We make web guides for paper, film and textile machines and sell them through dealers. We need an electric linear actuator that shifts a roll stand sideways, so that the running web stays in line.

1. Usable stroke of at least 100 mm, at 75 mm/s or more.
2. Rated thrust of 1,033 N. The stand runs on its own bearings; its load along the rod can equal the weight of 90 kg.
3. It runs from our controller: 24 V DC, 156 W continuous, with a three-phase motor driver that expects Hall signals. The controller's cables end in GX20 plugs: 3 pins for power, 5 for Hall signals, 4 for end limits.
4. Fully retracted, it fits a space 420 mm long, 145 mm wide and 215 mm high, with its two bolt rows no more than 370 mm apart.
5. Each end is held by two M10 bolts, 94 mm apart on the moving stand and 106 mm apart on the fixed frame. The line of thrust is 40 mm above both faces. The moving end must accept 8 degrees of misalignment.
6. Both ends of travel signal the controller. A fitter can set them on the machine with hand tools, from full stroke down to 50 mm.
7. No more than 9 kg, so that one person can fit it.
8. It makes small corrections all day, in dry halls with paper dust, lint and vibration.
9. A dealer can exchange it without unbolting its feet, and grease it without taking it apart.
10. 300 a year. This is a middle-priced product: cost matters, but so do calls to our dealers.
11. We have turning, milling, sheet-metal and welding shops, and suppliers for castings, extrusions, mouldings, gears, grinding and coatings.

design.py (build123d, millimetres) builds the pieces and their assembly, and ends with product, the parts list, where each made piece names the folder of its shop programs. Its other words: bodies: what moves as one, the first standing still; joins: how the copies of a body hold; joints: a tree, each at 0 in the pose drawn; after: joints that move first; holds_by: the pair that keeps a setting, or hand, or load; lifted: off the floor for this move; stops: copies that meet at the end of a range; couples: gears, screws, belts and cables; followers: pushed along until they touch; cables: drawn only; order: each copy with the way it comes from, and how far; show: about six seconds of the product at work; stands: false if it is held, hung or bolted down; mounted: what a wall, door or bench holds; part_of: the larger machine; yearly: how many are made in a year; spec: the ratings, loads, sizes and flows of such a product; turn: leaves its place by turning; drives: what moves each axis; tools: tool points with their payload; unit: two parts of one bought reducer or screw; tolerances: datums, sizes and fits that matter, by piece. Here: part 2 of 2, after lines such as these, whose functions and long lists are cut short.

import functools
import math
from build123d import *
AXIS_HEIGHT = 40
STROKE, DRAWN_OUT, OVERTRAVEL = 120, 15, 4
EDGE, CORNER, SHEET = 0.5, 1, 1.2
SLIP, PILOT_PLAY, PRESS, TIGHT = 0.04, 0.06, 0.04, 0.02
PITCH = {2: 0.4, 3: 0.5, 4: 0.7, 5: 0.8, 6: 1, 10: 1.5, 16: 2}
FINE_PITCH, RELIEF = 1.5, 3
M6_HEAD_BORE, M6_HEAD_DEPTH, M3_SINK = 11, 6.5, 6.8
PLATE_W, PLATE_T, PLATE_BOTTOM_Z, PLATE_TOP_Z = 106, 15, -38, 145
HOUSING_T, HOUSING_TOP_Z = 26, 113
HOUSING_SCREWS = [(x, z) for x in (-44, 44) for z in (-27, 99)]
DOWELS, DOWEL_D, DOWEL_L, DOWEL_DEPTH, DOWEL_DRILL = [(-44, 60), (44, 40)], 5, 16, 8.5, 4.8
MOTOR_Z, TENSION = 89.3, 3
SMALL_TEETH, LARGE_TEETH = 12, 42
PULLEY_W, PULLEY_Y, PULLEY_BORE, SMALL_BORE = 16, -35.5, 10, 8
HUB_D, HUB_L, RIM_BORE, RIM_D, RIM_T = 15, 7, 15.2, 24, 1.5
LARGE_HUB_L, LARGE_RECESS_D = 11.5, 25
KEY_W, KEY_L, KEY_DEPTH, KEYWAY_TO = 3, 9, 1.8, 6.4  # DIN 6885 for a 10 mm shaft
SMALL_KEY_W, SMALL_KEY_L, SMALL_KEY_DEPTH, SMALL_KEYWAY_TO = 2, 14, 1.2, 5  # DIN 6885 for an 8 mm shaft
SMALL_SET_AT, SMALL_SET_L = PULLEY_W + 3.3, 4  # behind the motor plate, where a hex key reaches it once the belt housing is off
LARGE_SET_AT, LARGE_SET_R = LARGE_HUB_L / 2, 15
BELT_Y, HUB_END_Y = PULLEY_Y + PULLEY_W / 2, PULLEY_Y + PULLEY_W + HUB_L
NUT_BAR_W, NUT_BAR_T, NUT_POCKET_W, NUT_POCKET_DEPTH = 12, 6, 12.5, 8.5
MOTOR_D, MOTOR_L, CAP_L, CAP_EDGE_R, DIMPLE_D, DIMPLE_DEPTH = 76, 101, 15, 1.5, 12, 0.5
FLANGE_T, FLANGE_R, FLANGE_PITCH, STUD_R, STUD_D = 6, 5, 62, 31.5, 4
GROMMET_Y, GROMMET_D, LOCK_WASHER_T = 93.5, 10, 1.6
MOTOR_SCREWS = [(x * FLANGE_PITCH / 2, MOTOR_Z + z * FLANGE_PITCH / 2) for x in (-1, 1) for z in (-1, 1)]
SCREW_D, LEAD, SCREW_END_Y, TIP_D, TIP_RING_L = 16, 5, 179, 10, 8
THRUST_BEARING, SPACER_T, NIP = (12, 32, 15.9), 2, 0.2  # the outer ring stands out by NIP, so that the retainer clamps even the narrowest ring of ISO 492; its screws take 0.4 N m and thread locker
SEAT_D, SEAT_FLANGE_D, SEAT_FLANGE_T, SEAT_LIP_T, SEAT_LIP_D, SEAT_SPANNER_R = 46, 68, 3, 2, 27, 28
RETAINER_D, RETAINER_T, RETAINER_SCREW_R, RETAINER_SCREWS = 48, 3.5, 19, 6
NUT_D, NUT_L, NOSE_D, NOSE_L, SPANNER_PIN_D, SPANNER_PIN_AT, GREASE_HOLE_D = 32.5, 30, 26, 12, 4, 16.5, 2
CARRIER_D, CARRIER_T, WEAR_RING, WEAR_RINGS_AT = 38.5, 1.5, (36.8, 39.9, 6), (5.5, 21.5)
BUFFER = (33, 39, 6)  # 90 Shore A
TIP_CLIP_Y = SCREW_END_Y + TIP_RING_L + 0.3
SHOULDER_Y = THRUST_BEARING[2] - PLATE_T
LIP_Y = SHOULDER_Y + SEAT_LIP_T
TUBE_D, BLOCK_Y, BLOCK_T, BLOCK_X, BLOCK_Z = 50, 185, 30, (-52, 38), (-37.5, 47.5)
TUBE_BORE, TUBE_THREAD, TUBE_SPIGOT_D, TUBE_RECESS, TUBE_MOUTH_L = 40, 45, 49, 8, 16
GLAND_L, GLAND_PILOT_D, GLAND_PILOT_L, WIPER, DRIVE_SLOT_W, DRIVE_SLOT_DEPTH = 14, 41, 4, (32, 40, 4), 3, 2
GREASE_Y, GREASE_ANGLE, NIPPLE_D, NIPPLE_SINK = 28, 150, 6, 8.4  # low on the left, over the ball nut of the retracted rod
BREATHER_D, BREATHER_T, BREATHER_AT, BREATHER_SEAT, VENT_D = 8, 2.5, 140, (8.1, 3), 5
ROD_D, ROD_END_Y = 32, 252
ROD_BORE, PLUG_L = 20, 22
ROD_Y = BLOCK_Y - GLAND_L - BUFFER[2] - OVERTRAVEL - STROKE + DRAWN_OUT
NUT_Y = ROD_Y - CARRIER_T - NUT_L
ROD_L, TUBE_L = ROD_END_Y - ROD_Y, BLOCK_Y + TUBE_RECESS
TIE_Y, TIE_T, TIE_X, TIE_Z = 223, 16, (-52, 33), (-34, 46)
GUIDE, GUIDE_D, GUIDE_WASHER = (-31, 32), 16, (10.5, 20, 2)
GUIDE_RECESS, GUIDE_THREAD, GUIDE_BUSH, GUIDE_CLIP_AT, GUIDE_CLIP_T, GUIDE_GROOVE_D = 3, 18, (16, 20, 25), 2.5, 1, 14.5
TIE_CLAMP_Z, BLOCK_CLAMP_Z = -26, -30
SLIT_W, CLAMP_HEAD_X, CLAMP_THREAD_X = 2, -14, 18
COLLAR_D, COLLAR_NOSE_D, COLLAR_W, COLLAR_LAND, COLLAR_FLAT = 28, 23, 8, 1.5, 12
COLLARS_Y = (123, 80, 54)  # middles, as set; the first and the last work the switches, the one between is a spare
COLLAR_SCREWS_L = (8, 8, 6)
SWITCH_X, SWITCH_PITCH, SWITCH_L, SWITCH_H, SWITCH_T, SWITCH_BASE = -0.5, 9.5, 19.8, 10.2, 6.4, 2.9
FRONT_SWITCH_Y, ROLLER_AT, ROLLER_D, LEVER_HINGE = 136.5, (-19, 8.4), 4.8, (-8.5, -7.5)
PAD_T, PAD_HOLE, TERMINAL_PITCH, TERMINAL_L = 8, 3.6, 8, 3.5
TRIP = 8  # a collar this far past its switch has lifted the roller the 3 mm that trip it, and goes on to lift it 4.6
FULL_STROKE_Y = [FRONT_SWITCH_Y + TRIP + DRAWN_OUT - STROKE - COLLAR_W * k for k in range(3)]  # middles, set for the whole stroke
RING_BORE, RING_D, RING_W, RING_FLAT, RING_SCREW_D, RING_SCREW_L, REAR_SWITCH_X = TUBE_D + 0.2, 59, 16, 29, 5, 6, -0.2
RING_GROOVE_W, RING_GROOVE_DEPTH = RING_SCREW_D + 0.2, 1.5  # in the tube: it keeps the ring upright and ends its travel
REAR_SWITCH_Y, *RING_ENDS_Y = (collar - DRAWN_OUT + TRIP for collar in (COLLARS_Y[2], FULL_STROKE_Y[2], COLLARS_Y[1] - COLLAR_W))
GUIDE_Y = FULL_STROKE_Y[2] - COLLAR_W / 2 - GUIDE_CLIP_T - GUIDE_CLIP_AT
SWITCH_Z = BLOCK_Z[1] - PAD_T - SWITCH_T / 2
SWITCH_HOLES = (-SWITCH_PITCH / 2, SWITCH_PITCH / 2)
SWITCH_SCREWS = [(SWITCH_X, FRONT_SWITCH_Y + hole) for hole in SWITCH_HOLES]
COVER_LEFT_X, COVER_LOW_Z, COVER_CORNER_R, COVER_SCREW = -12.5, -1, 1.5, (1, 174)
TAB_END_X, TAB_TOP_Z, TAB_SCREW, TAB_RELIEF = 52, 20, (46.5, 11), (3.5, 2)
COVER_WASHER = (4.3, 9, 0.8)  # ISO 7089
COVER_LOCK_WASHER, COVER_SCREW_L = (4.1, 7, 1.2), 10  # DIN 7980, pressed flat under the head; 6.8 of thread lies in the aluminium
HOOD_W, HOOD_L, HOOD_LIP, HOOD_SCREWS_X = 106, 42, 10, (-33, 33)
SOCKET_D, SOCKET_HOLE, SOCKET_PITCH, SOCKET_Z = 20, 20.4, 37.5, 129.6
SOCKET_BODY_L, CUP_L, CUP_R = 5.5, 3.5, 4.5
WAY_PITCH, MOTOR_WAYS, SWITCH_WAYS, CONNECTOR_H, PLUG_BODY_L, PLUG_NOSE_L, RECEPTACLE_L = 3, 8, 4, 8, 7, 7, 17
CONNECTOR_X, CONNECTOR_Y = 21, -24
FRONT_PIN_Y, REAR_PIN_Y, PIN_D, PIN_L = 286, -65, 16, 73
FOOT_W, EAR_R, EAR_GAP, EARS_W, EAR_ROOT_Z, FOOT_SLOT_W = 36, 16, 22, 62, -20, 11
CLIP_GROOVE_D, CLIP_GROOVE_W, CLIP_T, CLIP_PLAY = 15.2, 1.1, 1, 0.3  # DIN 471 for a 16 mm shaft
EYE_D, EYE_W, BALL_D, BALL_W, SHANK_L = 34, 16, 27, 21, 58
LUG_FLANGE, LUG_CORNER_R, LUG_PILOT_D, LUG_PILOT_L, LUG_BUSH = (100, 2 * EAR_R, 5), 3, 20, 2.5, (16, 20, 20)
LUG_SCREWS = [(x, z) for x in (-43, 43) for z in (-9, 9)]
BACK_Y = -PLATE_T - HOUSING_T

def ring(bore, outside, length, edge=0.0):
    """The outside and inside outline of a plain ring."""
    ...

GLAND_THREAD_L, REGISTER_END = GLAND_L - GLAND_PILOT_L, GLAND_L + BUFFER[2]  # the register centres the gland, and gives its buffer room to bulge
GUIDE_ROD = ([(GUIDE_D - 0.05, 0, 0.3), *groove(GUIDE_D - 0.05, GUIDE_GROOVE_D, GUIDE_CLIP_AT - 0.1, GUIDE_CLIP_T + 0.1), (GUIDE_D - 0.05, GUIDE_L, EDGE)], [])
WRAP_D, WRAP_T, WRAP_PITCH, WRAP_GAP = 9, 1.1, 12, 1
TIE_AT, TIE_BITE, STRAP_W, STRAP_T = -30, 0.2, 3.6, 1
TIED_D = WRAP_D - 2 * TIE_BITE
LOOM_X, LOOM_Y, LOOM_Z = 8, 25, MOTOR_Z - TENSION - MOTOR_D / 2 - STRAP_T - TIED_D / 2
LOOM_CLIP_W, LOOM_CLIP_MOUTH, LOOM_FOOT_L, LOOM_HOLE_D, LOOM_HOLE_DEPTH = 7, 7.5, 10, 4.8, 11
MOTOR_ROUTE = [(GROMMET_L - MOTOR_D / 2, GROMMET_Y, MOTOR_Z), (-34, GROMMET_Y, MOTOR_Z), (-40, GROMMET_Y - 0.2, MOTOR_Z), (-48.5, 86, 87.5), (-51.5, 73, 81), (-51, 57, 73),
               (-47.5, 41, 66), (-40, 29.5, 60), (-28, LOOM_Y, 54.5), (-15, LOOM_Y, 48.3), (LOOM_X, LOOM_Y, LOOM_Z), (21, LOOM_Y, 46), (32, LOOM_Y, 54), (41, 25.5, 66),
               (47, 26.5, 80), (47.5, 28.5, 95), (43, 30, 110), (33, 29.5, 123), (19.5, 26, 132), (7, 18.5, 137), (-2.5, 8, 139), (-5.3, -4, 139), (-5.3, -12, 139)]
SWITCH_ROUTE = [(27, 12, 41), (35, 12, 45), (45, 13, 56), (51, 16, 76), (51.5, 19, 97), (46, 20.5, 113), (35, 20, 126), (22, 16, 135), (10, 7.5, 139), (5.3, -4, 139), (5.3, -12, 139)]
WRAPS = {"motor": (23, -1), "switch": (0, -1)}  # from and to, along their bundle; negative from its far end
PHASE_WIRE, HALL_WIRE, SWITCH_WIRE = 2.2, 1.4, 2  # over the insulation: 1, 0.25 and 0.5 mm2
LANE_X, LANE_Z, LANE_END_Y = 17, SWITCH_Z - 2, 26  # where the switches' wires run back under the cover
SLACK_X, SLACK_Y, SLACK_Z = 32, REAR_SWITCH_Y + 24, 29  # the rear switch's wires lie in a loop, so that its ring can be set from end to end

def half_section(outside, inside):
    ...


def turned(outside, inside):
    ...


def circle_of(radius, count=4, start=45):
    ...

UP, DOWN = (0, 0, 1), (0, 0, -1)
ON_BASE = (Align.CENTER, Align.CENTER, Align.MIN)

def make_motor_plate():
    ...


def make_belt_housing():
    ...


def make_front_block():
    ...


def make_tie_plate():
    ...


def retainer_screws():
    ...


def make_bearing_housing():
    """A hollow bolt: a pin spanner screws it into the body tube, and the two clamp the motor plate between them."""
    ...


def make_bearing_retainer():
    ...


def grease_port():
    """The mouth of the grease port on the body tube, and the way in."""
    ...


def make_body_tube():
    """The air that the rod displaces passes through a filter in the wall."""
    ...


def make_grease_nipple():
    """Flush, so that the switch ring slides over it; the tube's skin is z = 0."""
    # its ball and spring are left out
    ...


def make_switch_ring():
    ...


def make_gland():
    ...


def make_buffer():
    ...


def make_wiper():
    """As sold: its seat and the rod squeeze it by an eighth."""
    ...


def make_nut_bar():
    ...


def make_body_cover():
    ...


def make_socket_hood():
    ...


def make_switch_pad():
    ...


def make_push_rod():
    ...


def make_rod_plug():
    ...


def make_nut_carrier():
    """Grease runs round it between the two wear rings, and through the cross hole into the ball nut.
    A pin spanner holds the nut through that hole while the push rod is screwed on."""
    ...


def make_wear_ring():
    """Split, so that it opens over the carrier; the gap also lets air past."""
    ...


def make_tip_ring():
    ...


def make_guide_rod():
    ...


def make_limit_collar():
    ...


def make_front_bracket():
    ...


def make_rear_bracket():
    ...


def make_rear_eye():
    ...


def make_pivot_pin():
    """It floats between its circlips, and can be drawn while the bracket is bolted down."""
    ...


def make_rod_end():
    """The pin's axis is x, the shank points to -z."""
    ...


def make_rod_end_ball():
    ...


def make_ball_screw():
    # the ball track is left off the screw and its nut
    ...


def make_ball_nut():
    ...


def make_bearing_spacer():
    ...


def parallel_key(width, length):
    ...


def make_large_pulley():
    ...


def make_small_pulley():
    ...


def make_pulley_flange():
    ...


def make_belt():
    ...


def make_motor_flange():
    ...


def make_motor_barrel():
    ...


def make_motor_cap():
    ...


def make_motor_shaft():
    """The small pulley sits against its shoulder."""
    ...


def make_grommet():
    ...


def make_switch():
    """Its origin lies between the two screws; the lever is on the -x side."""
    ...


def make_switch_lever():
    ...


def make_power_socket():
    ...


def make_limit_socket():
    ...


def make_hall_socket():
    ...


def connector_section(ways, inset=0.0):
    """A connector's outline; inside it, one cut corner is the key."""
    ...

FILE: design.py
def contacts(ways):
    return [((column - ways / 4 + 0.5) * WAY_PITCH, row * WAY_PITCH / 2) for column in range(ways // 2) for row in (-1, 1)]


def plug(ways):
    """The loom's half of a connector: it goes in along z, with its latch on the +y side."""
    top = CONNECTOR_H / 2
    with BuildPart() as housing:
        extrude(connector_section(ways), PLUG_BODY_L, dir=DOWN)
        extrude(connector_section(ways, 1), PLUG_NOSE_L, dir=UP)
        with BuildSketch(Plane.YZ):
            Polygon((top, -5), (top, -4), (top + 0.9, -4), (top + 0.9, 3.6), (top + 0.2, 3.6), (top + 0.2, 4.4), (top + 1.7, 6),
                    (top + 1.7, -PLUG_BODY_L), (top + 0.9, -PLUG_BODY_L), (top + 0.9, -5), align=None)
        extrude(amount=1.5, both=True)
    return housing.part


def receptacle(ways):
    """The hood's half of a connector, with the ramp that the latch drops behind."""
    top = CONNECTOR_H / 2
    with BuildPart() as housing:
        extrude(connector_section(ways), RECEPTACLE_L, dir=UP)
        extrude(connector_section(ways, 0.9), PLUG_NOSE_L + 0.2, dir=UP, mode=Mode.SUBTRACT)
        with BuildSketch(Plane.YZ):
            Polygon((top, 1), (top + 0.8, 2.8), (top + 0.8, 3.5), (top, 3.5), align=None)
        extrude(amount=1.5, both=True)
    return housing.part


@functools.cache
def bundle(name):
    """A plane at each millimetre along a bundle's middle line, carried along it without twist."""
    line = Edge.make_spline([Vector(p) for p in (SWITCH_ROUTE if name == "switch" else MOTOR_ROUTE)])
    count, across, planes = round(line.length), Vector(UP), []
    for k in range(count + 1):
        way = line % (k / count)
        across = (across - way * across.dot(way)).normalized()
        planes.append(Plane(line @ (k / count), x_dir=across, z_dir=way))
    return planes


def spiral_wrap(name):
    """A band wound round a bundle: its four edges, half a turn at a time, and the faces between them."""
    planes, width, half = bundle(name)[slice(*WRAPS[name])], WRAP_PITCH - WRAP_GAP, WRAP_PITCH // 2
    turn = [Vector(p) for p in circle_of(1, WRAP_PITCH)]
    corners = ((0, WRAP_D / 2), (width, WRAP_D / 2), (width, WRAP_D / 2 - WRAP_T), (0, WRAP_D / 2 - WRAP_T))
    rails = [[Edge.make_spline([planes[k + ahead].from_local_coords(turn[k % WRAP_PITCH] * r) for k in range(start, start + half + 1)], parameters=list(range(half + 1)))
              for ahead, r in corners] for start in range(0, len(planes) - width - half, half)]
    sides = [Face.make_surface_from_curves(four[k - 1], four[k]) for four in rails for k in range(4)]
    ends = [Face.make_surface_from_curves(Edge.make_line(a @ t, b @ t), Edge.make_line(d @ t, c @ t)) for (a, b, c, d), t in ((rails[0], 0), (rails[-1], 1))]
    with BuildPart() as wrap:
        add(Solid(Shell(sides + ends)), clean=False)
    return wrap.part


def tie_place():
    """The plane across both bundles where they are tied, and their distance there."""
    first = bundle("motor")[TIE_AT]
    second = min(bundle("switch"), key=lambda plane: (plane.origin - first.origin).length)
    across, way = second.origin - first.origin, first.z_dir + second.z_dir
    return Plane(first.origin + across / 2, x_dir=across, z_dir=across.cross(way).cross(across)), across.length


def make_cable_tie():
    apart = tie_place()[1]
    with BuildPart() as tie:
        with BuildSketch():
            SlotCenterToCenter(apart, TIED_D + 2 * STRAP_T)
            SlotCenterToCenter(apart, TIED_D, mode=Mode.SUBTRACT)
        extrude(amount=STRAP_W / 2, both=True)
        with Locations((-apart / 2 - TIED_D / 2 - 3, -1.5)):
            Box(5, 5, 6)
    return tie.part


def make_loom_clip():
    """A stand-off clip, open to the front. It stands on z = 0, and the barbs of its foot are drawn as the hole squeezes them."""
    barbs = [corner for z in range(-LOOM_FOOT_L, -2, 2) for corner in ((LOOM_HOLE_D - 1.6, z), (LOOM_HOLE_D + 0.1, z + 1.4), (LOOM_HOLE_D + 0.1, z + 2))]
    with BuildPart() as clip:
        revolve(half_section(barbs + [(LOOM_HOLE_D - 1, -2), (LOOM_HOLE_D - 1, 0), (LOOM_CLIP_W + 2, 0), (LOOM_CLIP_W + 2, STRAP_T)], []), Axis.Z)
        with BuildSketch(Plane.YZ):
            Rectangle(4 * STRAP_T, LOOM_Y, align=(Align.CENTER, Align.MIN))
            with Locations((0, LOOM_Y)):
                Circle(TIED_D / 2 + STRAP_T)
                Circle(TIED_D / 2, mode=Mode.SUBTRACT)
                Rectangle(LOOM_CLIP_MOUTH, TIED_D, align=(Align.CENTER, Align.MIN), mode=Mode.SUBTRACT)
        extrude(amount=LOOM_CLIP_W / 2, both=True)
    return clip.part


# ---------------------------------------------------------------- standard parts

def shank(d, length):
    return [(d, -length, min(0.6, 0.12 * d)), (d, 0)]


def socket_screw(outline, key, depth):
    with BuildPart() as screw:
        revolve(half_section(outline, []), Axis.Z)
        with BuildSketch(Plane.XY.offset(outline[-1][1])):
            RegularPolygon(key / 2, 6, major_radius=False)
        extrude(amount=-depth, mode=Mode.SUBTRACT)
    return screw.part


def cap_screw(d, length):
    head, key = {4: (7, 3), 6: (10, 5)}[d]
    return socket_screw(shank(d, length) + [(head, 0), (head, d, d / 10)], key, 0.55 * d)


def make_retainer_screw():
    return socket_screw([(3, -10, 0.3), (3, -1.86), (6.72, 0)], 2, 1.32)


def make_motor_screw():
    with BuildPart() as screw:
        add(socket_screw(shank(6, 20) + [(10, 0), (10, 4, 0.4)], 4, 3))
        with PolarLocations(5, 24):  # knurl
            with Locations((0, 0, 0.8)):
                Box(0.4, 0.4, 4, rotation=(0, 0, 45), align=ON_BASE, mode=Mode.SUBTRACT)
    return screw.part


def set_screw(d, length):
    return socket_screw(shank(d, length), d / 2, 0.39 * length)


def pan_screw(d, length):
    head, high = {2: (4, 1.6), 4: (8, 3.1)}[d]
    with BuildPart() as screw:
        revolve(half_section(shank(d, length) + [(head, 0), (head, high)], []), Axis.Z)
        fillet(screw.edges().sort_by(Axis.Z)[-1], 0.55 * high)
        with BuildSketch(Plane.XZ, Plane.YZ):
            Polygon((-0.08 * head, 0.4 * high), (0.08 * head, 0.4 * high), (0.27 * head, high), (-0.27 * head, high), align=None)
        extrude(amount=0.06 * head, both=True, mode=Mode.SUBTRACT)
    return screw.part


def hexagon(flats, high, hole=0):
    corners = flats / math.cos(math.pi / 6) + 0.02
    edge = 0.3 * (corners - flats)
    with BuildPart() as nut:
        with BuildSketch():
            RegularPolygon(flats / 2, 6, major_radius=False)
        extrude(amount=high)
        revolve(half_section([(flats - 0.2, 0), (corners, edge), (corners, high - edge), (flats - 0.2, high)], [(hole, 0), (hole, high)]), Axis.Z, mode=Mode.INTERSECT)
    return nut.part


def make_guide_bolt():
    with BuildPart() as bolt:
        add(hexagon(17, 6.4))
        revolve(half_section(shank(10, 30), []), Axis.Z)
    return bolt.part


def make_locknut():
    with BuildPart() as nut:
        revolve(half_section([(17, 0), (22, 1.4), (22, 5.4, 0.3)], [(12, 0), (12, 5.4)]), Axis.Z)
        with PolarLocations(11, 4):
            Box(4, 3, 5.4, align=ON_BASE, mode=Mode.SUBTRACT)
    return nut.part


def lock_washer(hole, outside, thick):
    with BuildPart() as washer:
        revolve(half_section(*ring(hole, outside, thick)), Axis.Z)
        with Locations((0, outside / 2)):
            Box(0.5, outside, thick, align=ON_BASE, mode=Mode.SUBTRACT)
    return washer.part


def e_clip(groove_d, outside, thick, opening):
    with BuildPart() as clip:
        with BuildSketch():
            Circle(outside / 2)
            Circle(groove_d / 2, mode=Mode.SUBTRACT)
            Rectangle(outside, opening, align=(Align.MIN, Align.CENTER), mode=Mode.SUBTRACT)
        extrude(amount=thick)
    return clip.part


def make_circlip():
    with BuildPart() as clip:
        with BuildSketch():
            with Locations((-0.5, 0)):
                Circle(CLIP_GROOVE_D / 2 + 1.7)
            with Locations((9, -2.8), (9, 2.8)):
                Circle(1.9)
                Circle(0.85, mode=Mode.SUBTRACT)
            Circle(CLIP_GROOVE_D / 2, mode=Mode.SUBTRACT)
            Rectangle(PIN_D, 2, align=(Align.MIN, Align.CENTER), mode=Mode.SUBTRACT)
        extrude(amount=CLIP_T)
    return clip.part


def bearing_rings(hole, outside, width):
    # balls, cage and seals or shields count with the outer ring
    race = hole + 0.32 * (outside - hole)
    return (turned(ring(hole, race, width)[0], ring(hole, race, width, 0.3)[1]),
            turned(ring(race + 0.6, outside, width, 0.3)[0], ring(race + 0.6, outside, width)[1]))


def bush(hole, outside, length):
    return turned(*ring(hole, outside + PRESS, length, EDGE))


# ---------------------------------------------------------------- places

def at(y, x=0.0, z=0.0):
    return [x, y, AXIS_HEIGHT + z]


def forward(y, x=0.0, z=0.0):
    """A place whose z points to the rod end."""
    return Location(tuple(at(y, x, z)), (-90, 0, 0))


def rearward(y, x=0.0, z=0.0):
    """A place whose z points to the rear, with y up."""
    return Location(tuple(at(y, x, z)), (90, 0, 0))


def leftward(y, x=0.0, z=0.0):
    return Location(tuple(at(y, x, z)), (0, -90, 0))


def rightward(y, x=0.0, z=0.0):
    return Location(tuple(at(y, x, z)), (0, 90, 0))


def upright(y=0.0, x=0.0, z=0.0):
    return Location(tuple(at(y, x, z)))


def on_motor(y=0.0):
    return forward(y, 0, MOTOR_Z)


FLIP = Rot(180, 0, 0)
SWITCH_PLACES = [upright(FRONT_SWITCH_Y, SWITCH_X, SWITCH_Z), upright(REAR_SWITCH_Y, REAR_SWITCH_X, RING_FLAT + SWITCH_T / 2) * FLIP]
CONNECTOR_PLACES = {name: Plane(at(CONNECTOR_Y, side * CONNECTOR_X, HOUSING_TOP_Z + CONNECTOR_H / 2), x_dir=(0, side, 0), z_dir=(side, 0, 0)).location
                    for name, side in (("motor", -1), ("switch", 1))}
SOCKET_PLACES = [rearward(-HOOD_L, k * SOCKET_PITCH, SOCKET_Z) for k in (-1, 0, 1)]
COVER_SEATS = [upright(COVER_SCREW[1], COVER_SCREW[0], BLOCK_Z[1] + SHEET) * Rot(0, 0, 40), forward(SHEET, *TAB_SCREW)]
HOOD_SEATS = [upright(-PLATE_T / 2, x, PLATE_TOP_Z + SHEET) * Rot(0, 0, 25) for x in HOOD_SCREWS_X]

if __name__ == "__main__":
    thrust_inner, thrust_outer = bearing_rings(*THRUST_BEARING)
    m6x16, m6x20, m6x30, m4x8 = cap_screw(6, 16), cap_screw(6, 20), cap_screw(6, 30), cap_screw(4, COLLAR_SCREWS_L[0])
    cover_screw, switch_screw, short_switch_screw = pan_screw(4, COVER_SCREW_L), pan_screw(2, 16), pan_screw(2, 10)
    retainer_screw, motor_screw, wear_ring = make_retainer_screw(), make_motor_screw(), make_wear_ring()
    collar_screw_places = [leftward(y, GUIDE[0] - GUIDE_ROD[0][0][0] / 2 - length, GUIDE[1]) for y, length in zip(COLLARS_Y, COLLAR_SCREWS_L)]
    port, inward = grease_port()
    dowel, panel_nut = turned([(DOWEL_D, 0, EDGE), (DOWEL_D, DOWEL_L, EDGE)], []), hexagon(23, 3, SOCKET_D)
    plain_washer, cover_lock_washer, motor_washer = turned(*ring(*COVER_WASHER)), lock_washer(*COVER_LOCK_WASHER), lock_washer(6.1, 9.9, LOCK_WASHER_T)
    buffer, nut_bar, rim, collar = make_buffer(), make_nut_bar(), make_pulley_flange(), make_limit_collar()
    switch, lever, pin, circlip = make_switch(), make_switch_lever(), make_pivot_pin(), make_circlip()

    assembly = Compound(children=[
        rearward(0) * make_motor_plate(),  # Motor plate-1
        rearward(-PLATE_T) * make_belt_housing(),  # Belt housing-1
        *[rearward(DOWEL_L / 2 - PLATE_T, *p) * dowel for p in DOWELS],  # Dowel
        *[forward(-M6_HEAD_DEPTH, *p) * m6x20 for p in HOUSING_SCREWS],  # Housing screw
        rearward(BACK_Y) * make_rear_eye(),  # Rear eye-1
        rightward(REAR_PIN_Y, -LUG_BUSH[2] / 2) * bush(*LUG_BUSH),  # Eye bush-1
        *[rearward(BACK_Y - LUG_FLANGE[2], *p) * m6x16 for p in LUG_SCREWS],  # Eye screw
        forward(0) * make_bearing_housing(),  # Bearing housing-1
        forward(-PLATE_T) * thrust_outer,  # Screw bearing outer-1
        forward(-PLATE_T) * thrust_inner,  # Screw bearing inner-1
        rearward(-PLATE_T) * make_bearing_retainer(),  # Bearing retainer-1
        *[rearward(-PLATE_T - RETAINER_T, *p) * retainer_screw for p in retainer_screws()],  # Retainer screw
        forward(-TUBE_RECESS) * make_body_tube(),  # Body tube-1
        upright(BREATHER_AT - TUBE_RECESS, 0, BREATHER_SEAT[1] - TUBE_D / 2) * FLIP * turned([(BREATHER_D, 0), (BREATHER_D, BREATHER_T, 0.3)], []),  # Breather-1
        forward(-TUBE_RECESS) * Plane(port, z_dir=inward).location * FLIP * make_grease_nipple(),  # Grease nipple-1
        *[forward(y) * buffer for y in (LIP_Y, BLOCK_Y - GLAND_L - BUFFER[2])],  # Buffer
        forward(BLOCK_Y - GLAND_L) * make_gland(),  # Gland-1
        forward(BLOCK_Y - WIPER[2]) * make_wiper(),  # Wiper-1
        rearward(BLOCK_Y) * make_front_block(),  # Front block-1
        rearward(BLOCK_Y, *GUIDE) * bush(*GUIDE_BUSH),  # Guide bush-1
        leftward(BLOCK_Y - BLOCK_T / 2, CLAMP_HEAD_X, BLOCK_CLAMP_Z) * m6x30,  # Clamp screw-1

        forward(0) * make_ball_screw(),  # Ball screw-1
        rearward(-PLATE_T) * make_bearing_spacer(),  # Bearing spacer-1
        rearward(-PLATE_T - SPACER_T) * make_locknut(),  # Locknut-1
        forward(PULLEY_Y + LARGE_SET_AT, PULLEY_BORE / 2 - KEY_DEPTH) * parallel_key(KEY_W, KEY_L),  # Key-1
        forward(PULLEY_Y) * make_large_pulley(),  # Large pulley-1
        upright(PULLEY_Y + LARGE_SET_AT, 0, 0.01 - PULLEY_BORE / 2 - 5) * FLIP * set_screw(4, 5),  # Set screw-1
        forward(SCREW_END_Y) * make_tip_ring(),  # Tip ring-1
        forward(TIP_CLIP_Y) * e_clip(8, 16, 1, 6.5),  # Tip clip-1
        rearward(BELT_Y) * make_belt(),  # Belt-1

        forward(NUT_Y) * make_ball_nut(),  # Ball nut-1
        forward(NUT_Y) * make_nut_carrier(),  # Nut carrier-1
        *[forward(NUT_Y + start + 0.05) * wear_ring for start in WEAR_RINGS_AT],  # Wear ring
        forward(ROD_Y) * make_push_rod(),  # Push rod-1
        forward(ROD_END_Y - PLUG_L) * make_rod_plug(),  # Rod plug-1
        forward(ROD_END_Y) * Rot(0, 0, 8) * hexagon(24, 8, 16),  # Jam nut-1
        forward(FRONT_PIN_Y) * make_rod_end(),  # Rod end-1
        rightward(FRONT_PIN_Y) * make_rod_end_ball(),  # Rod end ball-1
        rearward(TIE_Y) * make_tie_plate(),  # Tie plate-1
        leftward(TIE_Y - TIE_T / 2, CLAMP_HEAD_X, TIE_CLAMP_Z) * m6x30,  # Clamp screw-2
        forward(GUIDE_Y, *GUIDE) * make_guide_rod(),  # Guide rod-1
        forward(GUIDE_Y + GUIDE_CLIP_AT, *GUIDE) * e_clip(GUIDE_GROOVE_D, 19, GUIDE_CLIP_T, 13),  # Guide clip-1
        forward(TIE_Y, *GUIDE) * turned(*ring(*GUIDE_WASHER)),  # Guide washer-1
        forward(TIE_Y + GUIDE_WASHER[2], *GUIDE) * Rot(0, 0, 12) * make_guide_bolt(),  # Guide bolt-1
        *[forward(y - COLLAR_W / 2, *GUIDE) * collar for y in COLLARS_Y[:2]],  # Limit collar
        rearward(COLLARS_Y[2] + COLLAR_W / 2, *GUIDE) * collar,  # Limit collar-3
        *[place * m4x8 for place in collar_screw_places[:2]],  # Collar screw
        collar_screw_places[2] * cap_screw(4, COLLAR_SCREWS_L[2]),  # Short collar screw-1

        on_motor() * make_motor_flange(),  # Motor flange-1
        on_motor() * make_motor_barrel(),  # Motor barrel-1
        on_motor() * make_motor_cap(),  # Motor cap-1
        on_motor() * make_motor_shaft(),  # Motor shaft-1
        leftward(GROMMET_Y, -MOTOR_D / 2, MOTOR_Z) * make_grommet(),  # Grommet-1
        on_motor(PULLEY_Y) * make_small_pulley(),  # Small pulley-1
        on_motor(PULLEY_Y - RIM_T) * rim,  # Pulley flange-1
        on_motor(PULLEY_Y + PULLEY_W + RIM_T) * FLIP * rim,  # Pulley flange-2
        forward(BELT_Y, SMALL_BORE / 2 - SMALL_KEY_DEPTH, MOTOR_Z) * parallel_key(SMALL_KEY_W, SMALL_KEY_L),  # Motor key-1
        upright(PULLEY_Y + SMALL_SET_AT, 0, MOTOR_Z + SMALL_BORE / 2 - 0.01 + SMALL_SET_L) * set_screw(3, SMALL_SET_L),  # Hub screw-1
        *[rearward(NUT_POCKET_DEPTH - PLATE_T, side * FLANGE_PITCH / 2, MOTOR_Z) * nut_bar for side in (-1, 1)],  # Nut bar
        *[forward(FLANGE_T, *p) * motor_washer for p in MOTOR_SCREWS],  # Motor washer
        *[forward(FLANGE_T + LOCK_WASHER_T, *p) * motor_screw for p in MOTOR_SCREWS],  # Motor screw

        upright() * make_body_cover(),  # Body cover-1
        *[seat * plain_washer for seat in COVER_SEATS],  # Cover washer
        upright(FRONT_SWITCH_Y, SWITCH_X, BLOCK_Z[1] - PAD_T) * make_switch_pad(),  # Switch pad-1
        rearward(REAR_SWITCH_Y + RING_W / 2) * make_switch_ring(),  # Switch ring-1

        leftward(REAR_SWITCH_Y, RING_GROOVE_DEPTH - TUBE_D / 2 - RING_SCREW_L) * set_screw(RING_SCREW_D, RING_SCREW_L),  # Ring screw-1
        *[place * switch for place in SWITCH_PLACES],  # Limit switch
        *[place * lever for place in SWITCH_PLACES],  # Switch lever
        *[upright(y, x, SWITCH_Z - SWITCH_T / 2) * FLIP * switch_screw for x, y in SWITCH_SCREWS],  # Switch screw
        *[upright(REAR_SWITCH_Y + hole, REAR_SWITCH_X, RING_FLAT + SWITCH_T) * short_switch_screw for hole in SWITCH_HOLES],  # Short switch screw
        upright() * make_socket_hood(),  # Socket hood-1
        *[seat * plain_washer for seat in HOOD_SEATS],  # Hood washer
        *[seat * Pos(0, 0, COVER_WASHER[2]) * cover_lock_washer for seat in COVER_SEATS + HOOD_SEATS],  # Cover lock washer
        *[seat * Pos(0, 0, COVER_WASHER[2] + COVER_LOCK_WASHER[2]) * cover_screw for seat in COVER_SEATS + HOOD_SEATS],  # Cover screw
        SOCKET_PLACES[0] * make_power_socket(),  # Power socket-1
        SOCKET_PLACES[1] * make_hall_socket(),  # Hall socket-1
        SOCKET_PLACES[2] * make_limit_socket(),  # Limit socket-1
        *[place * Pos(0, 0, -SHEET) * FLIP * panel_nut for place in SOCKET_PLACES],  # Panel nut
        CONNECTOR_PLACES["motor"] * plug(MOTOR_WAYS),  # Motor plug-1
        CONNECTOR_PLACES["motor"] * receptacle(MOTOR_WAYS),  # Motor receptacle-1
        CONNECTOR_PLACES["switch"] * plug(SWITCH_WAYS),  # Switch plug-1
        CONNECTOR_PLACES["switch"] * receptacle(SWITCH_WAYS),  # Switch receptacle-1
        upright() * spiral_wrap("motor"),  # Upper wrap-1
        upright() * spiral_wrap("switch"),  # Lower wrap-1
        upright() * tie_place()[0].location * make_cable_tie(),  # Cable tie-1
        forward(0, LOOM_X, LOOM_Z) * make_loom_clip(),  # Loom clip-1

        upright(FRONT_PIN_Y) * make_front_bracket(),  # Front bracket-1
        upright(REAR_PIN_Y) * make_rear_bracket(),  # Rear bracket-1
        *[rightward(y, -PIN_L / 2) * pin for y in (FRONT_PIN_Y, REAR_PIN_Y)],  # Pivot pin
        *[rightward(y, side * (EARS_W + CLIP_GROOVE_W + 2 * CLIP_PLAY) / 2 - CLIP_T / 2) * circlip for y in (FRONT_PIN_Y, REAR_PIN_Y) for side in (-1, 1)],  # Circlip
    ])


# ---------------------------------------------------------------- the product

AHEAD, BEHIND, LEFT, RIGHT = (0, 1, 0), (0, -1, 0), (-1, 0, 0), (1, 0, 0)


def copies(name, *numbers):
    return [f"{name}-{n}" for n in numbers or (1,)]


def ones(*names):
    return [f"{name}-1" for name in names]


def made(folder, material, finish, *threads, **more):
    return {"folder": folder, "material": material, "finish": finish, **({"threads": list(threads)} if threads else {}), **more}


def bought(name, material, finish, grams, *threads, **more):
    return {"bought": name, "material": material, "finish": finish, "grams": grams, **({"threads": list(threads)} if threads else {}), **more}


def thread(male, d, start, end, pitch=FINE_PITCH):
    return {"male": male, "d": d, "pitch": pitch, "from": [0, 0, start], "to": [0, 0, end]}


def put(names, way=None, travel=0, **more):
    return {"put": [names] if isinstance(names, str) else names, **({"from": way, "travel": travel} if way else {}), **more}


def point_on(place, point, way, body="frame"):
    """A point of a wire and its direction there, from the coordinates of that place."""
    plane = Plane(place)
    return [body, list(plane.from_local_coords(point)), list(plane.from_local_coords(way) - plane.origin)]


def lead(d, colour, start, name, offset, contact, socket_place, cup):
    """Two wires: from the motor's grommet or a switch's terminal along its bundle to the plug, and from the receptacle round to a solder cup of the hood."""
    planes, connector, (x, y), bend = bundle(name), CONNECTOR_PLACES[name], contact, 3.5 * d
    run = [point_on(upright() * plane.location, (*offset, 0), UP) for plane in planes[:-4:7] + planes[-1:]]
    into_plug = [point_on(connector, (x, y + 10, -PLUG_BODY_L - 8), BEHIND), point_on(connector, (x, y, -PLUG_BODY_L), UP)]
    turn = [point_on(connector, (x, y, RECEPTACLE_L), UP), point_on(connector, (x, y + bend, RECEPTACLE_L + bend), AHEAD)]
    back = [point_on(connector, (x, y + 2 * bend, z), DOWN) for z in (RECEPTACLE_L, -PLUG_BODY_L)] if socket_place is SOCKET_PLACES[1] else []
    pigtail = turn + back + [point_on(socket_place, (*cup, -SOCKET_BODY_L - CUP_L), UP)]
    return [{"d": d, "finish": f"{colour} plastic", "through": through} for through in (start + run + into_plug, pigtail)]


def front_lane(side):
    return [point_on(upright(), (LANE_X + side, y, LANE_Z), BEHIND) for y in (FRONT_SWITCH_Y - 18, LANE_END_Y)]


def rear_loop(side):
    """Out under the front switch's wires, forward, and back on top of them."""
    x, z = LANE_X - side, LANE_Z + SWITCH_WIRE
    return [point_on(upright(), (SLACK_X + side, SLACK_Y, SLACK_Z), AHEAD, "rear switch"),
            point_on(upright(), (x, SLACK_Y, z), BEHIND, "rear switch"), point_on(upright(), (x, LANE_END_Y, z), BEHIND)]


def harness():
    ways = contacts(MOTOR_WAYS)
    phases = [lead(PHASE_WIRE, colour, [], "motor", offset, way, SOCKET_PLACES[0], cup)
              for colour, offset, way, cup in zip(("orange", "yellow", "blue"), circle_of(1.3, 3, 0), ways, circle_of(CUP_R, 3, 90))]
    halls = [lead(HALL_WIRE, colour, [], "motor", circle_of(2.7, 1, angle)[0], way, SOCKET_PLACES[1], cup)
             for colour, angle, way, cup in zip(("red", "white", "green", "blue", "black"), (45, 315, 75, 285, 180), ways[3:], circle_of(CUP_R, 5, 90))]
    starts = [[point_on(place, (SWITCH_BASE + TERMINAL_L, side * TERMINAL_PITCH, 0), RIGHT, body)] + route(side)
              for place, body, route in zip(SWITCH_PLACES, ("frame", "rear switch"), (front_lane, rear_loop)) for side in (-1, 1)]
    limits = [lead(SWITCH_WIRE, colour, start, "switch", offset, way, SOCKET_PLACES[2], cup)
              for colour, start, offset, way, cup in zip(("red", "white", "green", "yellow"), starts, circle_of(2.4), contacts(SWITCH_WAYS), circle_of(CUP_R, 4, 90))]
    return [wire for pair in phases + halls + limits for wire in pair]


ALUMINIUM, TURNING_STEEL, C45, ACETAL = "aluminium 6061-T6", "free-cutting steel 11SMnPb30", "steel C45", "acetal (POM)"
ANODISED, COVER_PAINT, MOTOR_PAINT, BRACKET_PAINT = "#1b1c22 anodised", "#33363b paint", "#9a9994 paint", "#b9bcbc paint"
BALL_SCREW = "ball screw 16 x 5 with machined ends and a flangeless nut, nose M26 x 1.5"
MOTOR = "housed brushless DC motor with Hall sensors and leads, 24 V 110 W 3250 rpm 0.32 N m 6.5 A, 76 x 101, square flange, keyed 8 mm shaft for 110 N across it"
ANGULAR = "double-row angular contact ball bearing 3201 2RS, 12 x 32 x 15.9, sealed and greased for life"
ROD_END = "spherical rod end, bore 16, male M16"
MICROSWITCH = "subminiature microswitch with roller lever and push-on tabs, 30 V 3 A, trips at 3 of 5 mm roller travel"
NIPPLE_WAY = (math.cos(math.radians(GREASE_ANGLE)), 0, -math.sin(math.radians(GREASE_ANGLE)))
PANEL_THREAD = thread(True, SOCKET_D, 0, -SOCKET_BODY_L, 1)
COLLAR_NAMES = ("front collar", "middle collar", "rear collar")
COLLAR_SCREW_NAMES = copies("Collar screw", 1, 2) + ["Short collar screw-1"]
RING_TRAVEL = [end - REAR_SWITCH_Y for end in RING_ENDS_Y]
FULL_STROKE = {"rear switch": RING_TRAVEL[0], **{COLLAR_NAMES[k]: FULL_STROKE_Y[k] - COLLARS_Y[k] for k in (2, 1, 0)}}  # in the order in which they are set back
COLLAR_ROOM = [ahead - now - COLLAR_W for ahead, now in zip((BLOCK_Y - BLOCK_T + COLLAR_W / 2, *COLLARS_Y), COLLARS_Y)]
TRAVEL = [-DRAWN_OUT - OVERTRAVEL, STROKE - DRAWN_OUT + OVERTRAVEL]
RATIO, MOTOR_RPM, MOTOR_TORQUE, MOTOR_PEAK, EFFICIENCY, DRAG = LARGE_TEETH / SMALL_TEETH, 3250, 0.32, 0.58, 0.81, 90
THRUST, PEAK_THRUST = (round(torque * RATIO * EFFICIENCY * 2000 * math.pi / LEAD) for torque in (MOTOR_TORQUE, MOTOR_PEAK))

product = {
    "name": "Web guide linear actuator",
    "yearly": 300,
    "pieces": {
        "Motor plate": made("motor_plate", ALUMINIUM, ANODISED),
        "Belt housing": made("belt_housing", ALUMINIUM, ANODISED),
        "Rear eye": made("rear_eye", C45, "blackened steel"),
        "Bearing housing": made("bearing_housing", ALUMINIUM, "aluminium", thread(True, TUBE_THREAD, RELIEF - TUBE_RECESS, LIP_Y)),
        "Bearing retainer": made("bearing_retainer", TURNING_STEEL, "blackened steel"),
        "Bearing spacer": made("bearing_spacer", TURNING_STEEL, "blackened steel"),
        "Body tube": made("body_tube", ALUMINIUM, ANODISED, thread(False, TUBE_THREAD, 0, TUBE_MOUTH_L - RELIEF), thread(False, TUBE_THREAD, TUBE_L, TUBE_L - GLAND_THREAD_L + RELIEF)),
        "Gland": made("gland", "phosphor bronze", "bronze", thread(True, TUBE_THREAD, GLAND_PILOT_L, GLAND_L)),
        "Buffer": made("buffer", "rubber NBR", "black rubber"),
        "Front block": made("front_block", ALUMINIUM, ANODISED),
        "Large pulley": made("large_pulley", ALUMINIUM, "aluminium"),
        "Small pulley": made("small_pulley", ALUMINIUM, "aluminium"),
        "Pulley flange": made("pulley_flange", TURNING_STEEL, "blackened steel"),
        "Tip ring": made("tip_ring", ACETAL, "white plastic"),
        "Nut carrier": made("nut_carrier", TURNING_STEEL, "blackened steel"),
        "Wear ring": made("wear_ring", ACETAL, "white plastic", flexible=True),
        "Push rod": made("push_rod", C45, "chrome", thread(False, NOSE_D, 0, NOSE_L + 1), thread(False, NOSE_D, ROD_L, ROD_L - PLUG_L + RELIEF)),
        "Rod plug": made("rod_plug", TURNING_STEEL, "zinc steel", thread(True, NOSE_D, 0, PLUG_L), thread(False, 16, PLUG_L, 0, PITCH[16])),
        "Tie plate": made("tie_plate", ALUMINIUM, ANODISED),
        "Guide rod": made("guide_rod", C45, "#66686a phosphated steel"),
        "Limit collar": made("limit_collar", TURNING_STEEL, "#66686a phosphated steel"),
        "Nut bar": made("nut_bar", "mild steel S235", "zinc steel"),
        "Body cover": made("body_cover", "steel DC01", COVER_PAINT),
        "Socket hood": made("socket_hood", "steel DC01", COVER_PAINT),
        "Switch pad": made("switch_pad", ACETAL, "black plastic"),
        "Front bracket": made("front_bracket", ALUMINIUM, BRACKET_PAINT),
        "Rear bracket": made("rear_bracket", ALUMINIUM, BRACKET_PAINT),
        "Pivot pin": made("pivot_pin", C45, "blackened steel"),
        "Switch ring": made("switch_ring", ALUMINIUM, ANODISED),

        "Ball screw": bought(BALL_SCREW, "steel", "steel", 300, thread(True, 12, PULLEY_Y + LARGE_HUB_L, -PLATE_T - 0.5, 1)),
        "Ball nut": bought(BALL_SCREW, "steel", "steel", 160, thread(True, NOSE_D, NUT_L + NOSE_L, NUT_L)),
        "Motor flange": bought(MOTOR, "aluminium A380", MOTOR_PAINT, 100),
        "Motor barrel": bought(MOTOR, "steel", "#232428 paint", 1220),
        "Motor cap": bought(MOTOR, "aluminium A380", MOTOR_PAINT, 150),
        "Grommet": bought(MOTOR, "rubber", "grey rubber", 1),
        "Motor shaft": bought(MOTOR, "steel", "steel", 29),
        "Screw bearing outer": bought(ANGULAR, "steel", "steel", 36),
        "Screw bearing inner": bought(ANGULAR, "steel", "steel", 16),
        "Belt": bought("polyurethane toothed belt T5, 320 long, 15 wide", "rubber", "dark grey rubber", 12),
        "Key": bought("parallel key DIN 6885 A 3 x 3 x 9", "steel", "steel", 0.6),
        "Motor key": bought("parallel key DIN 6885 A 2 x 2 x 14", "steel", "steel", 0.4),
        "Guide bush": bought("sintered bronze bush 16 x 20 x 25", "sintered bronze", "bronze", 19),
        "Eye bush": bought("sintered bronze bush 16 x 20 x 20", "sintered bronze", "bronze", 15),
        "Wiper": bought("steel-cased NBR rod wiper 32 x 40 x 4", "rubber NBR", "black rubber", 4),
        "Rod end": bought(ROD_END, "steel", "#b3a562 yellow zinc steel", 115, thread(True, 16, -SHANK_L, -25.5, PITCH[16])),
        "Rod end ball": bought(ROD_END, "steel", "steel", 42),
        "Circlip": bought("circlip DIN 471 16 x 1", "spring steel", "blackened steel", 0.7, flexible=True),
        "Limit switch": bought(MICROSWITCH, "PBT-GF30", "black plastic", 1.7),
        "Switch lever": bought(MICROSWITCH, "stainless steel 304", "stainless steel", 0.4),
        "Power socket": bought("GX20 panel socket, 3 pins, 15 A", "brass", "nickel", 16, PANEL_THREAD),
        "Hall socket": bought("flanged GX20 panel socket, 5 pins, 5 A", "brass", "chrome", 24, PANEL_THREAD),
        "Limit socket": bought("GX20 panel socket, 4 pins, 10 A", "brass", "nickel", 16, PANEL_THREAD),
        "Panel nut": bought("panel nut M20 x 1", "brass", "nickel", 3, thread(False, SOCKET_D, 0, 3, 1)),
        "Upper wrap": bought("spiral wrap, 9 across", "HDPE", "black plastic", 7, flexible=True),
        "Lower wrap": bought("spiral wrap, 9 across", "HDPE", "black plastic", 3.3, flexible=True),
        "Cable tie": bought("cable tie 3.6 wide", "PA6", "white plastic", 0.4, flexible=True),
        "Loom clip": bought("nylon stand-off cable clip for a 9 mm loom, with a barbed push-in foot for a 4.8 mm hole", "PA6", "black plastic", 1),
        "Motor plug": bought("keyed latching plug, 8 ways, 3 mm pitch, 13 A", "PA6", "black plastic", 2),
        "Motor receptacle": bought("keyed in-line receptacle, 8 ways, 3 mm pitch, 13 A", "PA6", "black plastic", 2.5),
        "Switch plug": bought("keyed latching plug, 4 ways, 3 mm pitch, 5 A", "PA6", "black plastic", 1),
        "Switch receptacle": bought("keyed in-line receptacle, 4 ways, 3 mm pitch, 5 A", "PA6", "black plastic", 1.3),
        "Grease nipple": bought("drive-in flush grease nipple, 6 mm", "steel", "zinc steel", 0.8),
        "Breather": bought("sintered bronze filter disc 8 x 2.5", "sintered bronze", "bronze", 0.7),
        "Housing screw": {"bought": "ISO4762 M6x20", "finish": "blackened steel"},
        "Motor screw": bought("low head socket screw DIN 7984 M6 x 20", "steel", "zinc steel", 5.5, thread(True, 6, 0, -20, PITCH[6])),
        "Eye screw": {"bought": "ISO4762 M6x16", "finish": "blackened steel"},
        "Clamp screw": {"bought": "ISO4762 M6x30", "finish": "blackened steel"},
        "Collar screw": {"bought": "ISO4762 M4x8", "finish": "zinc steel"},
        "Short collar screw": {"bought": "ISO4762 M4x6", "finish": "zinc steel"},
        "Retainer screw": {"bought": "ISO10642 M3x10"},
        "Cover screw": {"bought": "ISO7045 M4x10", "finish": "zinc steel"},
        "Switch screw": {"bought": "ISO7045 M2x16", "finish": "zinc steel"},
        "Short switch screw": {"bought": "ISO7045 M2x10", "finish": "zinc steel"},
        "Set screw": {"bought": "ISO4026 M4x5"},
        "Hub screw": {"bought": "ISO4026 M3x4"},
        "Ring screw": {"bought": "ISO4026 M5x6"},
        "Guide bolt": bought("hexagon bolt DIN 933 M10 x 30", "steel", "zinc steel", 27, thread(True, 10, 0, -30, PITCH[10])),
        "Jam nut": {"bought": "ISO4035 M16", "finish": "zinc steel"},
        "Locknut": bought("self-locking slotted bearing nut M12 x 1, 22 x 5.4", "steel", "steel", 8, thread(False, 12, 0, 5.4, 1)),
        "Hood washer": {"bought": "ISO7089 M4"},
        "Cover washer": {"bought": "ISO7089 M4"},
        "Cover lock washer": bought("spring lock washer DIN 7980 4", "spring steel", "zinc steel", 0.2),
        "Motor washer": bought("lock washer DIN 7980 6", "steel", "zinc steel", 0.6),
        "Guide washer": {"bought": "ISO7089 M10", "finish": "zinc steel"},
        "Dowel": {"bought": "ISO2338 5x16"},
        "Tip clip": {"bought": "DIN6799 8"},
        "Guide clip": bought("crescent retaining ring for a 16 mm shaft, 14.5 x 19 x 1", "spring steel", "blackened steel", 0.6, flexible=True),
    },
    # The motor's slide for belt tension and the tie plate's place on the push rod are set with a key, and count as fixed here
    "bodies": {
        "frame": ["Motor plate-1"],
        "rotor": ones("Motor shaft", "Small pulley", "Motor key", "Hub screw") + copies("Pulley flange", 1, 2),
        "screw": ones("Ball screw", "Screw bearing inner", "Bearing spacer", "Locknut", "Key", "Large pulley", "Set screw", "Tip ring", "Tip clip"),
        "rod": ones("Push rod", "Ball nut", "Nut carrier", "Rod plug", "Jam nut", "Rod end", "Tie plate", "Guide rod", "Guide clip", "Guide washer", "Guide bolt")
               + copies("Wear ring", 1, 2) + ["Clamp screw-2"],
        **{name: [f"Limit collar-{k + 1}", COLLAR_SCREW_NAMES[k]] for k, name in enumerate(COLLAR_NAMES)},
        "rear switch": ones("Switch ring", "Ring screw") + ["Limit switch-2"] + copies("Short switch screw", 1, 2),
        "front bracket": ones("Front bracket", "Rod end ball", "Pivot pin") + copies("Circlip", 1, 2),
        "rear bracket": ["Rear bracket-1", "Pivot pin-2"] + copies("Circlip", 3, 4),
        "front lever": ["Switch lever-1"],
        "rear lever": ["Switch lever-2"],
    },
    # Threads without a lock of their own (tube, ball nut, rod plug, set screws, and screws without a lock washer) take medium thread locker, which no join names
    "joins": [
        ["Dowel-1", "Motor plate-1", "press"], ["Dowel-2", "Motor plate-1", "press"],
        ["Eye bush-1", "Rear eye-1", "press"], ["Guide bush-1", "Front block-1", "press"], ["Wiper-1", "Gland-1", "press"],
        ["Buffer-1", "Bearing housing-1", "glue"], ["Buffer-2", "Gland-1", "glue"], ["Breather-1", "Body tube-1", "glue"],
        ["Front block-1", "Body tube-1", "clamp"], ["Tie plate-1", "Push rod-1", "clamp"], ["Guide clip-1", "Guide rod-1", "snap"],
        ["Wear ring-1", "Nut carrier-1", "snap"], ["Wear ring-2", "Nut carrier-1", "snap"], ["Grease nipple-1", "Body tube-1", "press"],
        ["Pulley flange-1", "Small pulley-1", "press"], ["Pulley flange-2", "Small pulley-1", "press"], ["Loom clip-1", "Motor plate-1", "press"],
        ["Cable tie-1", "Upper wrap-1", "tie"], ["Cable tie-1", "Lower wrap-1", "tie"], ["Loom clip-1", "Upper wrap-1", "snap"],
        *[[f"{name} plug-1", f"{name} receptacle-1", "snap"] for name in ("Motor", "Switch")],
        *[[f"{name} receptacle-1", "Belt housing-1", "rests"] for name in ("Motor", "Switch")],
        *[[f"Circlip-{n}", f"Pivot pin-{(n + 1) // 2}", "snap"] for n in (1, 2, 3, 4)],
    ],
    "joints": [
        {"name": "stroke", "type": "slide", "on": "frame", "moves": "rod", "at": at(BLOCK_Y), "axis": AHEAD, "range": TRAVEL, "after": FULL_STROKE},
        {"name": "screw", "type": "hinge", "on": "frame", "moves": "screw", "at": at(0), "axis": AHEAD},
        {"name": "motor", "type": "hinge", "on": "frame", "moves": "rotor", "at": at(0, 0, MOTOR_Z), "axis": AHEAD},
        # Both pivots swing freely, and the machine that their brackets are bolted to sets them; on a bench the unit is lifted to swing them
        {"name": "front pivot", "type": "ball", "on": "rod", "moves": "front bracket", "at": at(FRONT_PIN_Y), "axis": RIGHT,
         "range": {"tilt": [-10, 10], "lean": [-10, 10], "turn": [-20, 200]}, "holds_by": "load", "lifted": True},
        {"name": "rear pivot", "type": "hinge", "on": "frame", "moves": "rear bracket", "at": at(REAR_PIN_Y), "axis": LEFT, "range": [-5, 185], "holds_by": "load", "lifted": True},
        *[{"name": name, "type": "slide", "on": "rod", "moves": name, "at": at(COLLARS_Y[k], *GUIDE), "axis": AHEAD, "range": [FULL_STROKE[name], COLLAR_ROOM[k]],
           "after": {behind: FULL_STROKE[behind] for behind in ("rear switch", *COLLAR_NAMES[:k:-1])}, "holds_by": [COLLAR_SCREW_NAMES[k], "Guide rod-1"]} for k, name in enumerate(COLLAR_NAMES)],
        {"name": "rear switch", "type": "slide", "on": "frame", "moves": "rear switch", "at": at(REAR_SWITCH_Y), "axis": AHEAD, "range": RING_TRAVEL, "holds_by": ["Ring screw-1", "Body tube-1"]},
        *[{"name": name, "type": "hinge", "on": body, "moves": name, "at": hinge[1], "axis": hinge[2], "range": [0, 17]}
          for name, body, hinge in zip(("front lever", "rear lever"), ("frame", "rear switch"), (point_on(place, (*LEVER_HINGE, 0), DOWN) for place in SWITCH_PLACES))],
    ],
    # The switches trip 4 mm or more before these stops. At full speed drive and load hold 2.3 J: the controller brakes that at rated torque in 1.6 mm,
    # and a drive that only coasts squeezes its buffer by under 2 mm, with about 3.2 kN, where the screw's bearing takes 5.6.
    # Tie plate and collars run open and close on the front block: the machine's guard must cover them.
    "stops": [{"joint": "stroke", "at": end, "between": ["Nut carrier-1", f"Buffer-{n}"]} for n, end in enumerate(TRAVEL, 1)],
    "couples": [
        {"follows": "screw", "drive": "stroke", "ratio": -360 / LEAD, "between": ["Ball screw-1", "Ball nut-1"], "unit": True},
        {"follows": "motor", "drive": "screw", "ratio": RATIO, "between": ["Small pulley-1", "Large pulley-1"], "belt": "Belt-1"},
    ],
    "followers": [
        {"joint": "front lever", "between": ["Switch lever-1", "Limit collar-1"], "toward": -1},
        {"joint": "rear lever", "between": ["Switch lever-2", "Limit collar-3"], "toward": -1},
    ],
    # Rated torque and speed are the motor's; the driver's current limit sets the peak
    "drives": [{"joint": "stroke", "by": ["Motor barrel-1", "Motor shaft-1"], "rated": THRUST, "peak": PEAK_THRUST, "speed": round(MOTOR_RPM / 60 / RATIO * LEAD, 1), "brake": False}],
    "tools": [{"on": "Rod end-1", "at": at(FRONT_PIN_Y), "payload_kg": 90}],  # the load in line with the rod, as a mass: the roll stand that it shifts runs on bearings of its own
    # The driver, its fuse and the stop button, which cuts the driver's supply, are in the web guide's controller.
    # No more than 24 V reaches the unit. It has no brake, so the load can push the unpowered rod back.
    # Rail 24 V, 6.5 A rated and 11.8 A peak, from the driver's bridge: Power socket 1 to 3, Motor plug 1 to 3, the motor's three 1 mm2 leads U, V, W.
    # Rail 5 V, 30 mA, from the controller: Hall socket 1 (+5 V) and 5 (0 V), Motor plug 4 and 8, the supply leads of the motor's Hall sensors;
    # Motor plug 5 to 7 and Hall socket 2 to 4 take their three open-collector outputs to the driver's commutation inputs, which have the pull-ups.
    # Limit inputs 24 V, 10 mA: Limit socket and Switch plug 1 and 2 to the front switch, 3 and 4 to the rear one.
    # Each switch is normally closed; when it opens, the driver brakes the motor and blocks that direction.
    "cables": harness(),
    "order": [
        put("Motor plate-1"),
        put(copies("Dowel", 1, 2), BEHIND, 20),
        put("Bearing housing-1", BEHIND, 40),
        put(ones("Screw bearing outer", "Screw bearing inner"), BEHIND, 40),
        put("Bearing retainer-1", BEHIND, 20),
        put(copies("Retainer screw", *range(1, RETAINER_SCREWS + 1)), BEHIND, 25),
        put("Loom clip-1", AHEAD, 20),
        put("Buffer-1", AHEAD, 20),
        put(ones("Ball screw", "Ball nut"), AHEAD, 60),
        put("Bearing spacer-1", BEHIND, 30),
        put("Locknut-1", BEHIND, 30),
        {"group": "carrier", "steps": [put("Nut carrier-1"), put("Wear ring-1", BEHIND, 20), put("Wear ring-2", AHEAD, 20)]},
        put("@carrier", AHEAD, 170),
        put("Tip ring-1", AHEAD, 20),
        put("Tip clip-1", LEFT, 30),
        put("Push rod-1", AHEAD, 140),
        put("Rod plug-1", AHEAD, 30),
        {"group": "tube", "steps": [put("Body tube-1"), put("Breather-1", DOWN, 10), put("Grease nipple-1", NIPPLE_WAY, 10)]},
        put("@tube", AHEAD, 270),  # it is held with its groove to the left while the bearing housing is screwed into it
        put("Key-1", RIGHT, 60),
        put("Large pulley-1", BEHIND, 30),
        put("Set screw-1", DOWN, 40),
        put("Switch ring-1", AHEAD, 220),
        put("Ring screw-1", LEFT, 20),
        {"group": "gland", "steps": [put("Gland-1"), put("Wiper-1", AHEAD, 10), put("Buffer-2", BEHIND, 10)]},
        put("@gland", AHEAD, 100),
        {"group": "block", "steps": [put("Front block-1"), put("Guide bush-1", AHEAD, 35)]},
        put("@block", AHEAD, 110),
        put("Clamp screw-1", LEFT, 80),
        put("Guide rod-1", AHEAD, 240),
        *[put(f"Limit collar-{n}", path=[[0, GUIDE_Y / 2 - y, 0], [-50, 0, 0]]) for n, y in enumerate(COLLARS_Y, 1)],
        put(COLLAR_SCREW_NAMES, LEFT, 20),
        put("Guide clip-1", LEFT, 40),
        put("Tie plate-1", AHEAD, 60),
        put("Guide washer-1", AHEAD, 40),
        put("Guide bolt-1", AHEAD, 60),  # it and the clamp screw are tightened with the rod retracted, which aligns the guide rod with its bush
        put("Clamp screw-2", LEFT, 80),
        put(["Limit switch-2", "Switch lever-2"], UP, 30),
        put(copies("Short switch screw", 1, 2), UP, 20),
        {"group": "small pulley", "steps": [put("Small pulley-1"), put("Pulley flange-1", BEHIND, 10), put("Pulley flange-2", AHEAD, 20)]},
        {"group": "motor", "steps": [
            put(ones("Motor flange", "Motor barrel", "Motor cap", "Grommet", "Motor shaft")),
            put("Motor key-1", RIGHT, 50), put("@small pulley", BEHIND, 40), put("Hub screw-1", UP, 40), put("Upper wrap-1", in_place="wound")]},
        put("@motor", path=[[0, 45, 0], [0, 0, 100]]),  # its loom snaps into the clip
        put(copies("Nut bar", 1, 2), BEHIND, 40),
        put("Belt-1", in_place="wound"),  # it is endless, and is slipped over the pulleys while the motor is slack
        put(copies("Motor washer", 1, 2, 3, 4), AHEAD, 110),
        put(copies("Motor screw", 1, 2, 3, 4), AHEAD, 120),
        put("Belt housing-1", BEHIND, 40),
        put(copies("Housing screw", 1, 2, 3, 4), AHEAD, 40),
        {"group": "eye", "steps": [put("Rear eye-1"), put("Eye bush-1", RIGHT, 70)]},
        put("@eye", BEHIND, 20),
        put(copies("Eye screw", 1, 2, 3, 4), BEHIND, 60),
        {"group": "cover", "steps": [
            put("Body cover-1"), put("Switch pad-1", DOWN, 60), put(ones("Limit switch", "Switch lever"), DOWN, 60), put(copies("Switch screw", 1, 2), DOWN, 60)]},
        put("@cover", RIGHT, 90),
        *[put(f"{name}-{n}", way, 20) for n, way in ((1, UP), (2, AHEAD)) for name in ("Cover washer", "Cover lock washer", "Cover screw")],
        put("Lower wrap-1", in_place="wound"),
        put("Cable tie-1", in_place="tied"),
        # The receptacles' wires are soldered to the hood's sockets on the bench; the looms are plugged in before the hood is set down over them.
        *[{"group": f"{name} connector", "steps": [put(f"{name} receptacle-1"), put(f"{name} plug-1", way, 15)]} for name, way in (("Motor", RIGHT), ("Switch", LEFT))],
        *[put(f"@{name} connector", UP, 50) for name in ("Motor", "Switch")],
        {"group": "hood", "steps": [put("Socket hood-1"), put(ones("Power socket", "Hall socket", "Limit socket"), BEHIND, 20), put(copies("Panel nut", 1, 2, 3), path=[[0, 15, 0], [0, 0, -40]])]},
        put("@hood", UP, 50),
        put(copies("Hood washer", 1, 2), UP, 10),
        put(copies("Cover lock washer", 3, 4), UP, 10),
        put(copies("Cover screw", 3, 4), UP, 20),
        {"group": "rod end", "steps": [put(ones("Rod end", "Rod end ball")), put("Jam nut-1", BEHIND, 40)]},
        put("@rod end", AHEAD, 40),
        put("Front bracket-1", AHEAD, 50),
        put("Rear bracket-1", BEHIND, 50),
        put(copies("Pivot pin", 1, 2), RIGHT, 110),
        put(copies("Circlip", 1, 3), LEFT, 10),
        put(copies("Circlip", 2, 4), RIGHT, 10),
    ],
    "show": [
        {"move": {"stroke": FRONT_SWITCH_Y + TRIP - COLLARS_Y[0]}, "seconds": 0.5}, {"move": {"stroke": -DRAWN_OUT}, "seconds": 0.7}, {"move": {"stroke": 0}, "seconds": 0.3},
        {"move": FULL_STROKE, "seconds": 0.8},
        {"move": {"stroke": STROKE - DRAWN_OUT}, "seconds": 1.5}, {"move": {"stroke": -DRAWN_OUT}, "seconds": 1.6},
        {"move": {"stroke": STROKE / 2 - DRAWN_OUT}, "seconds": 0.9},
    ],
    # The depth of the bearing's seat, from the face under the retainer; and the bore of the pulley's flanges, which only their press fit holds (ISO 286 M7/h8)
    "tolerances": {"Bearing housing": {"datums": [[0, SEAT_SPANNER_R, NIP - PLATE_T], [0, (SEAT_D - SLIP) / 2, -TUBE_RECESS - 2]],
                                       "features": [{"at": [0, (SEAT_LIP_D + THRUST_BEARING[1]) / 4, SHOULDER_Y], "place": 0.05}]},
                   "Pulley flange": {"features": [{"at": [0, RIM_BORE / 2, RIM_T / 2], "size": [-0.018, 0]}]}},
    "stands": False, "mounted": ["Rear bracket-1"], "part_of": "web guide",  # the front bracket is bolted down too, to the moving roll stand
    "spec": {
        "grams": 8000,
        "size": [387, 130, 191], "volts": 24, "watts": 156,
        "work": [{"drive": "motor", "by": "motor", "out": "stroke", "newtons": THRUST, "rated": 1000 * MOTOR_TORQUE}],
        "loads": [{"on": "Rod end-1", "newtons": THRUST - DRAG, "way": BEHIND, "at": at(FRONT_PIN_Y)}],
    },
}
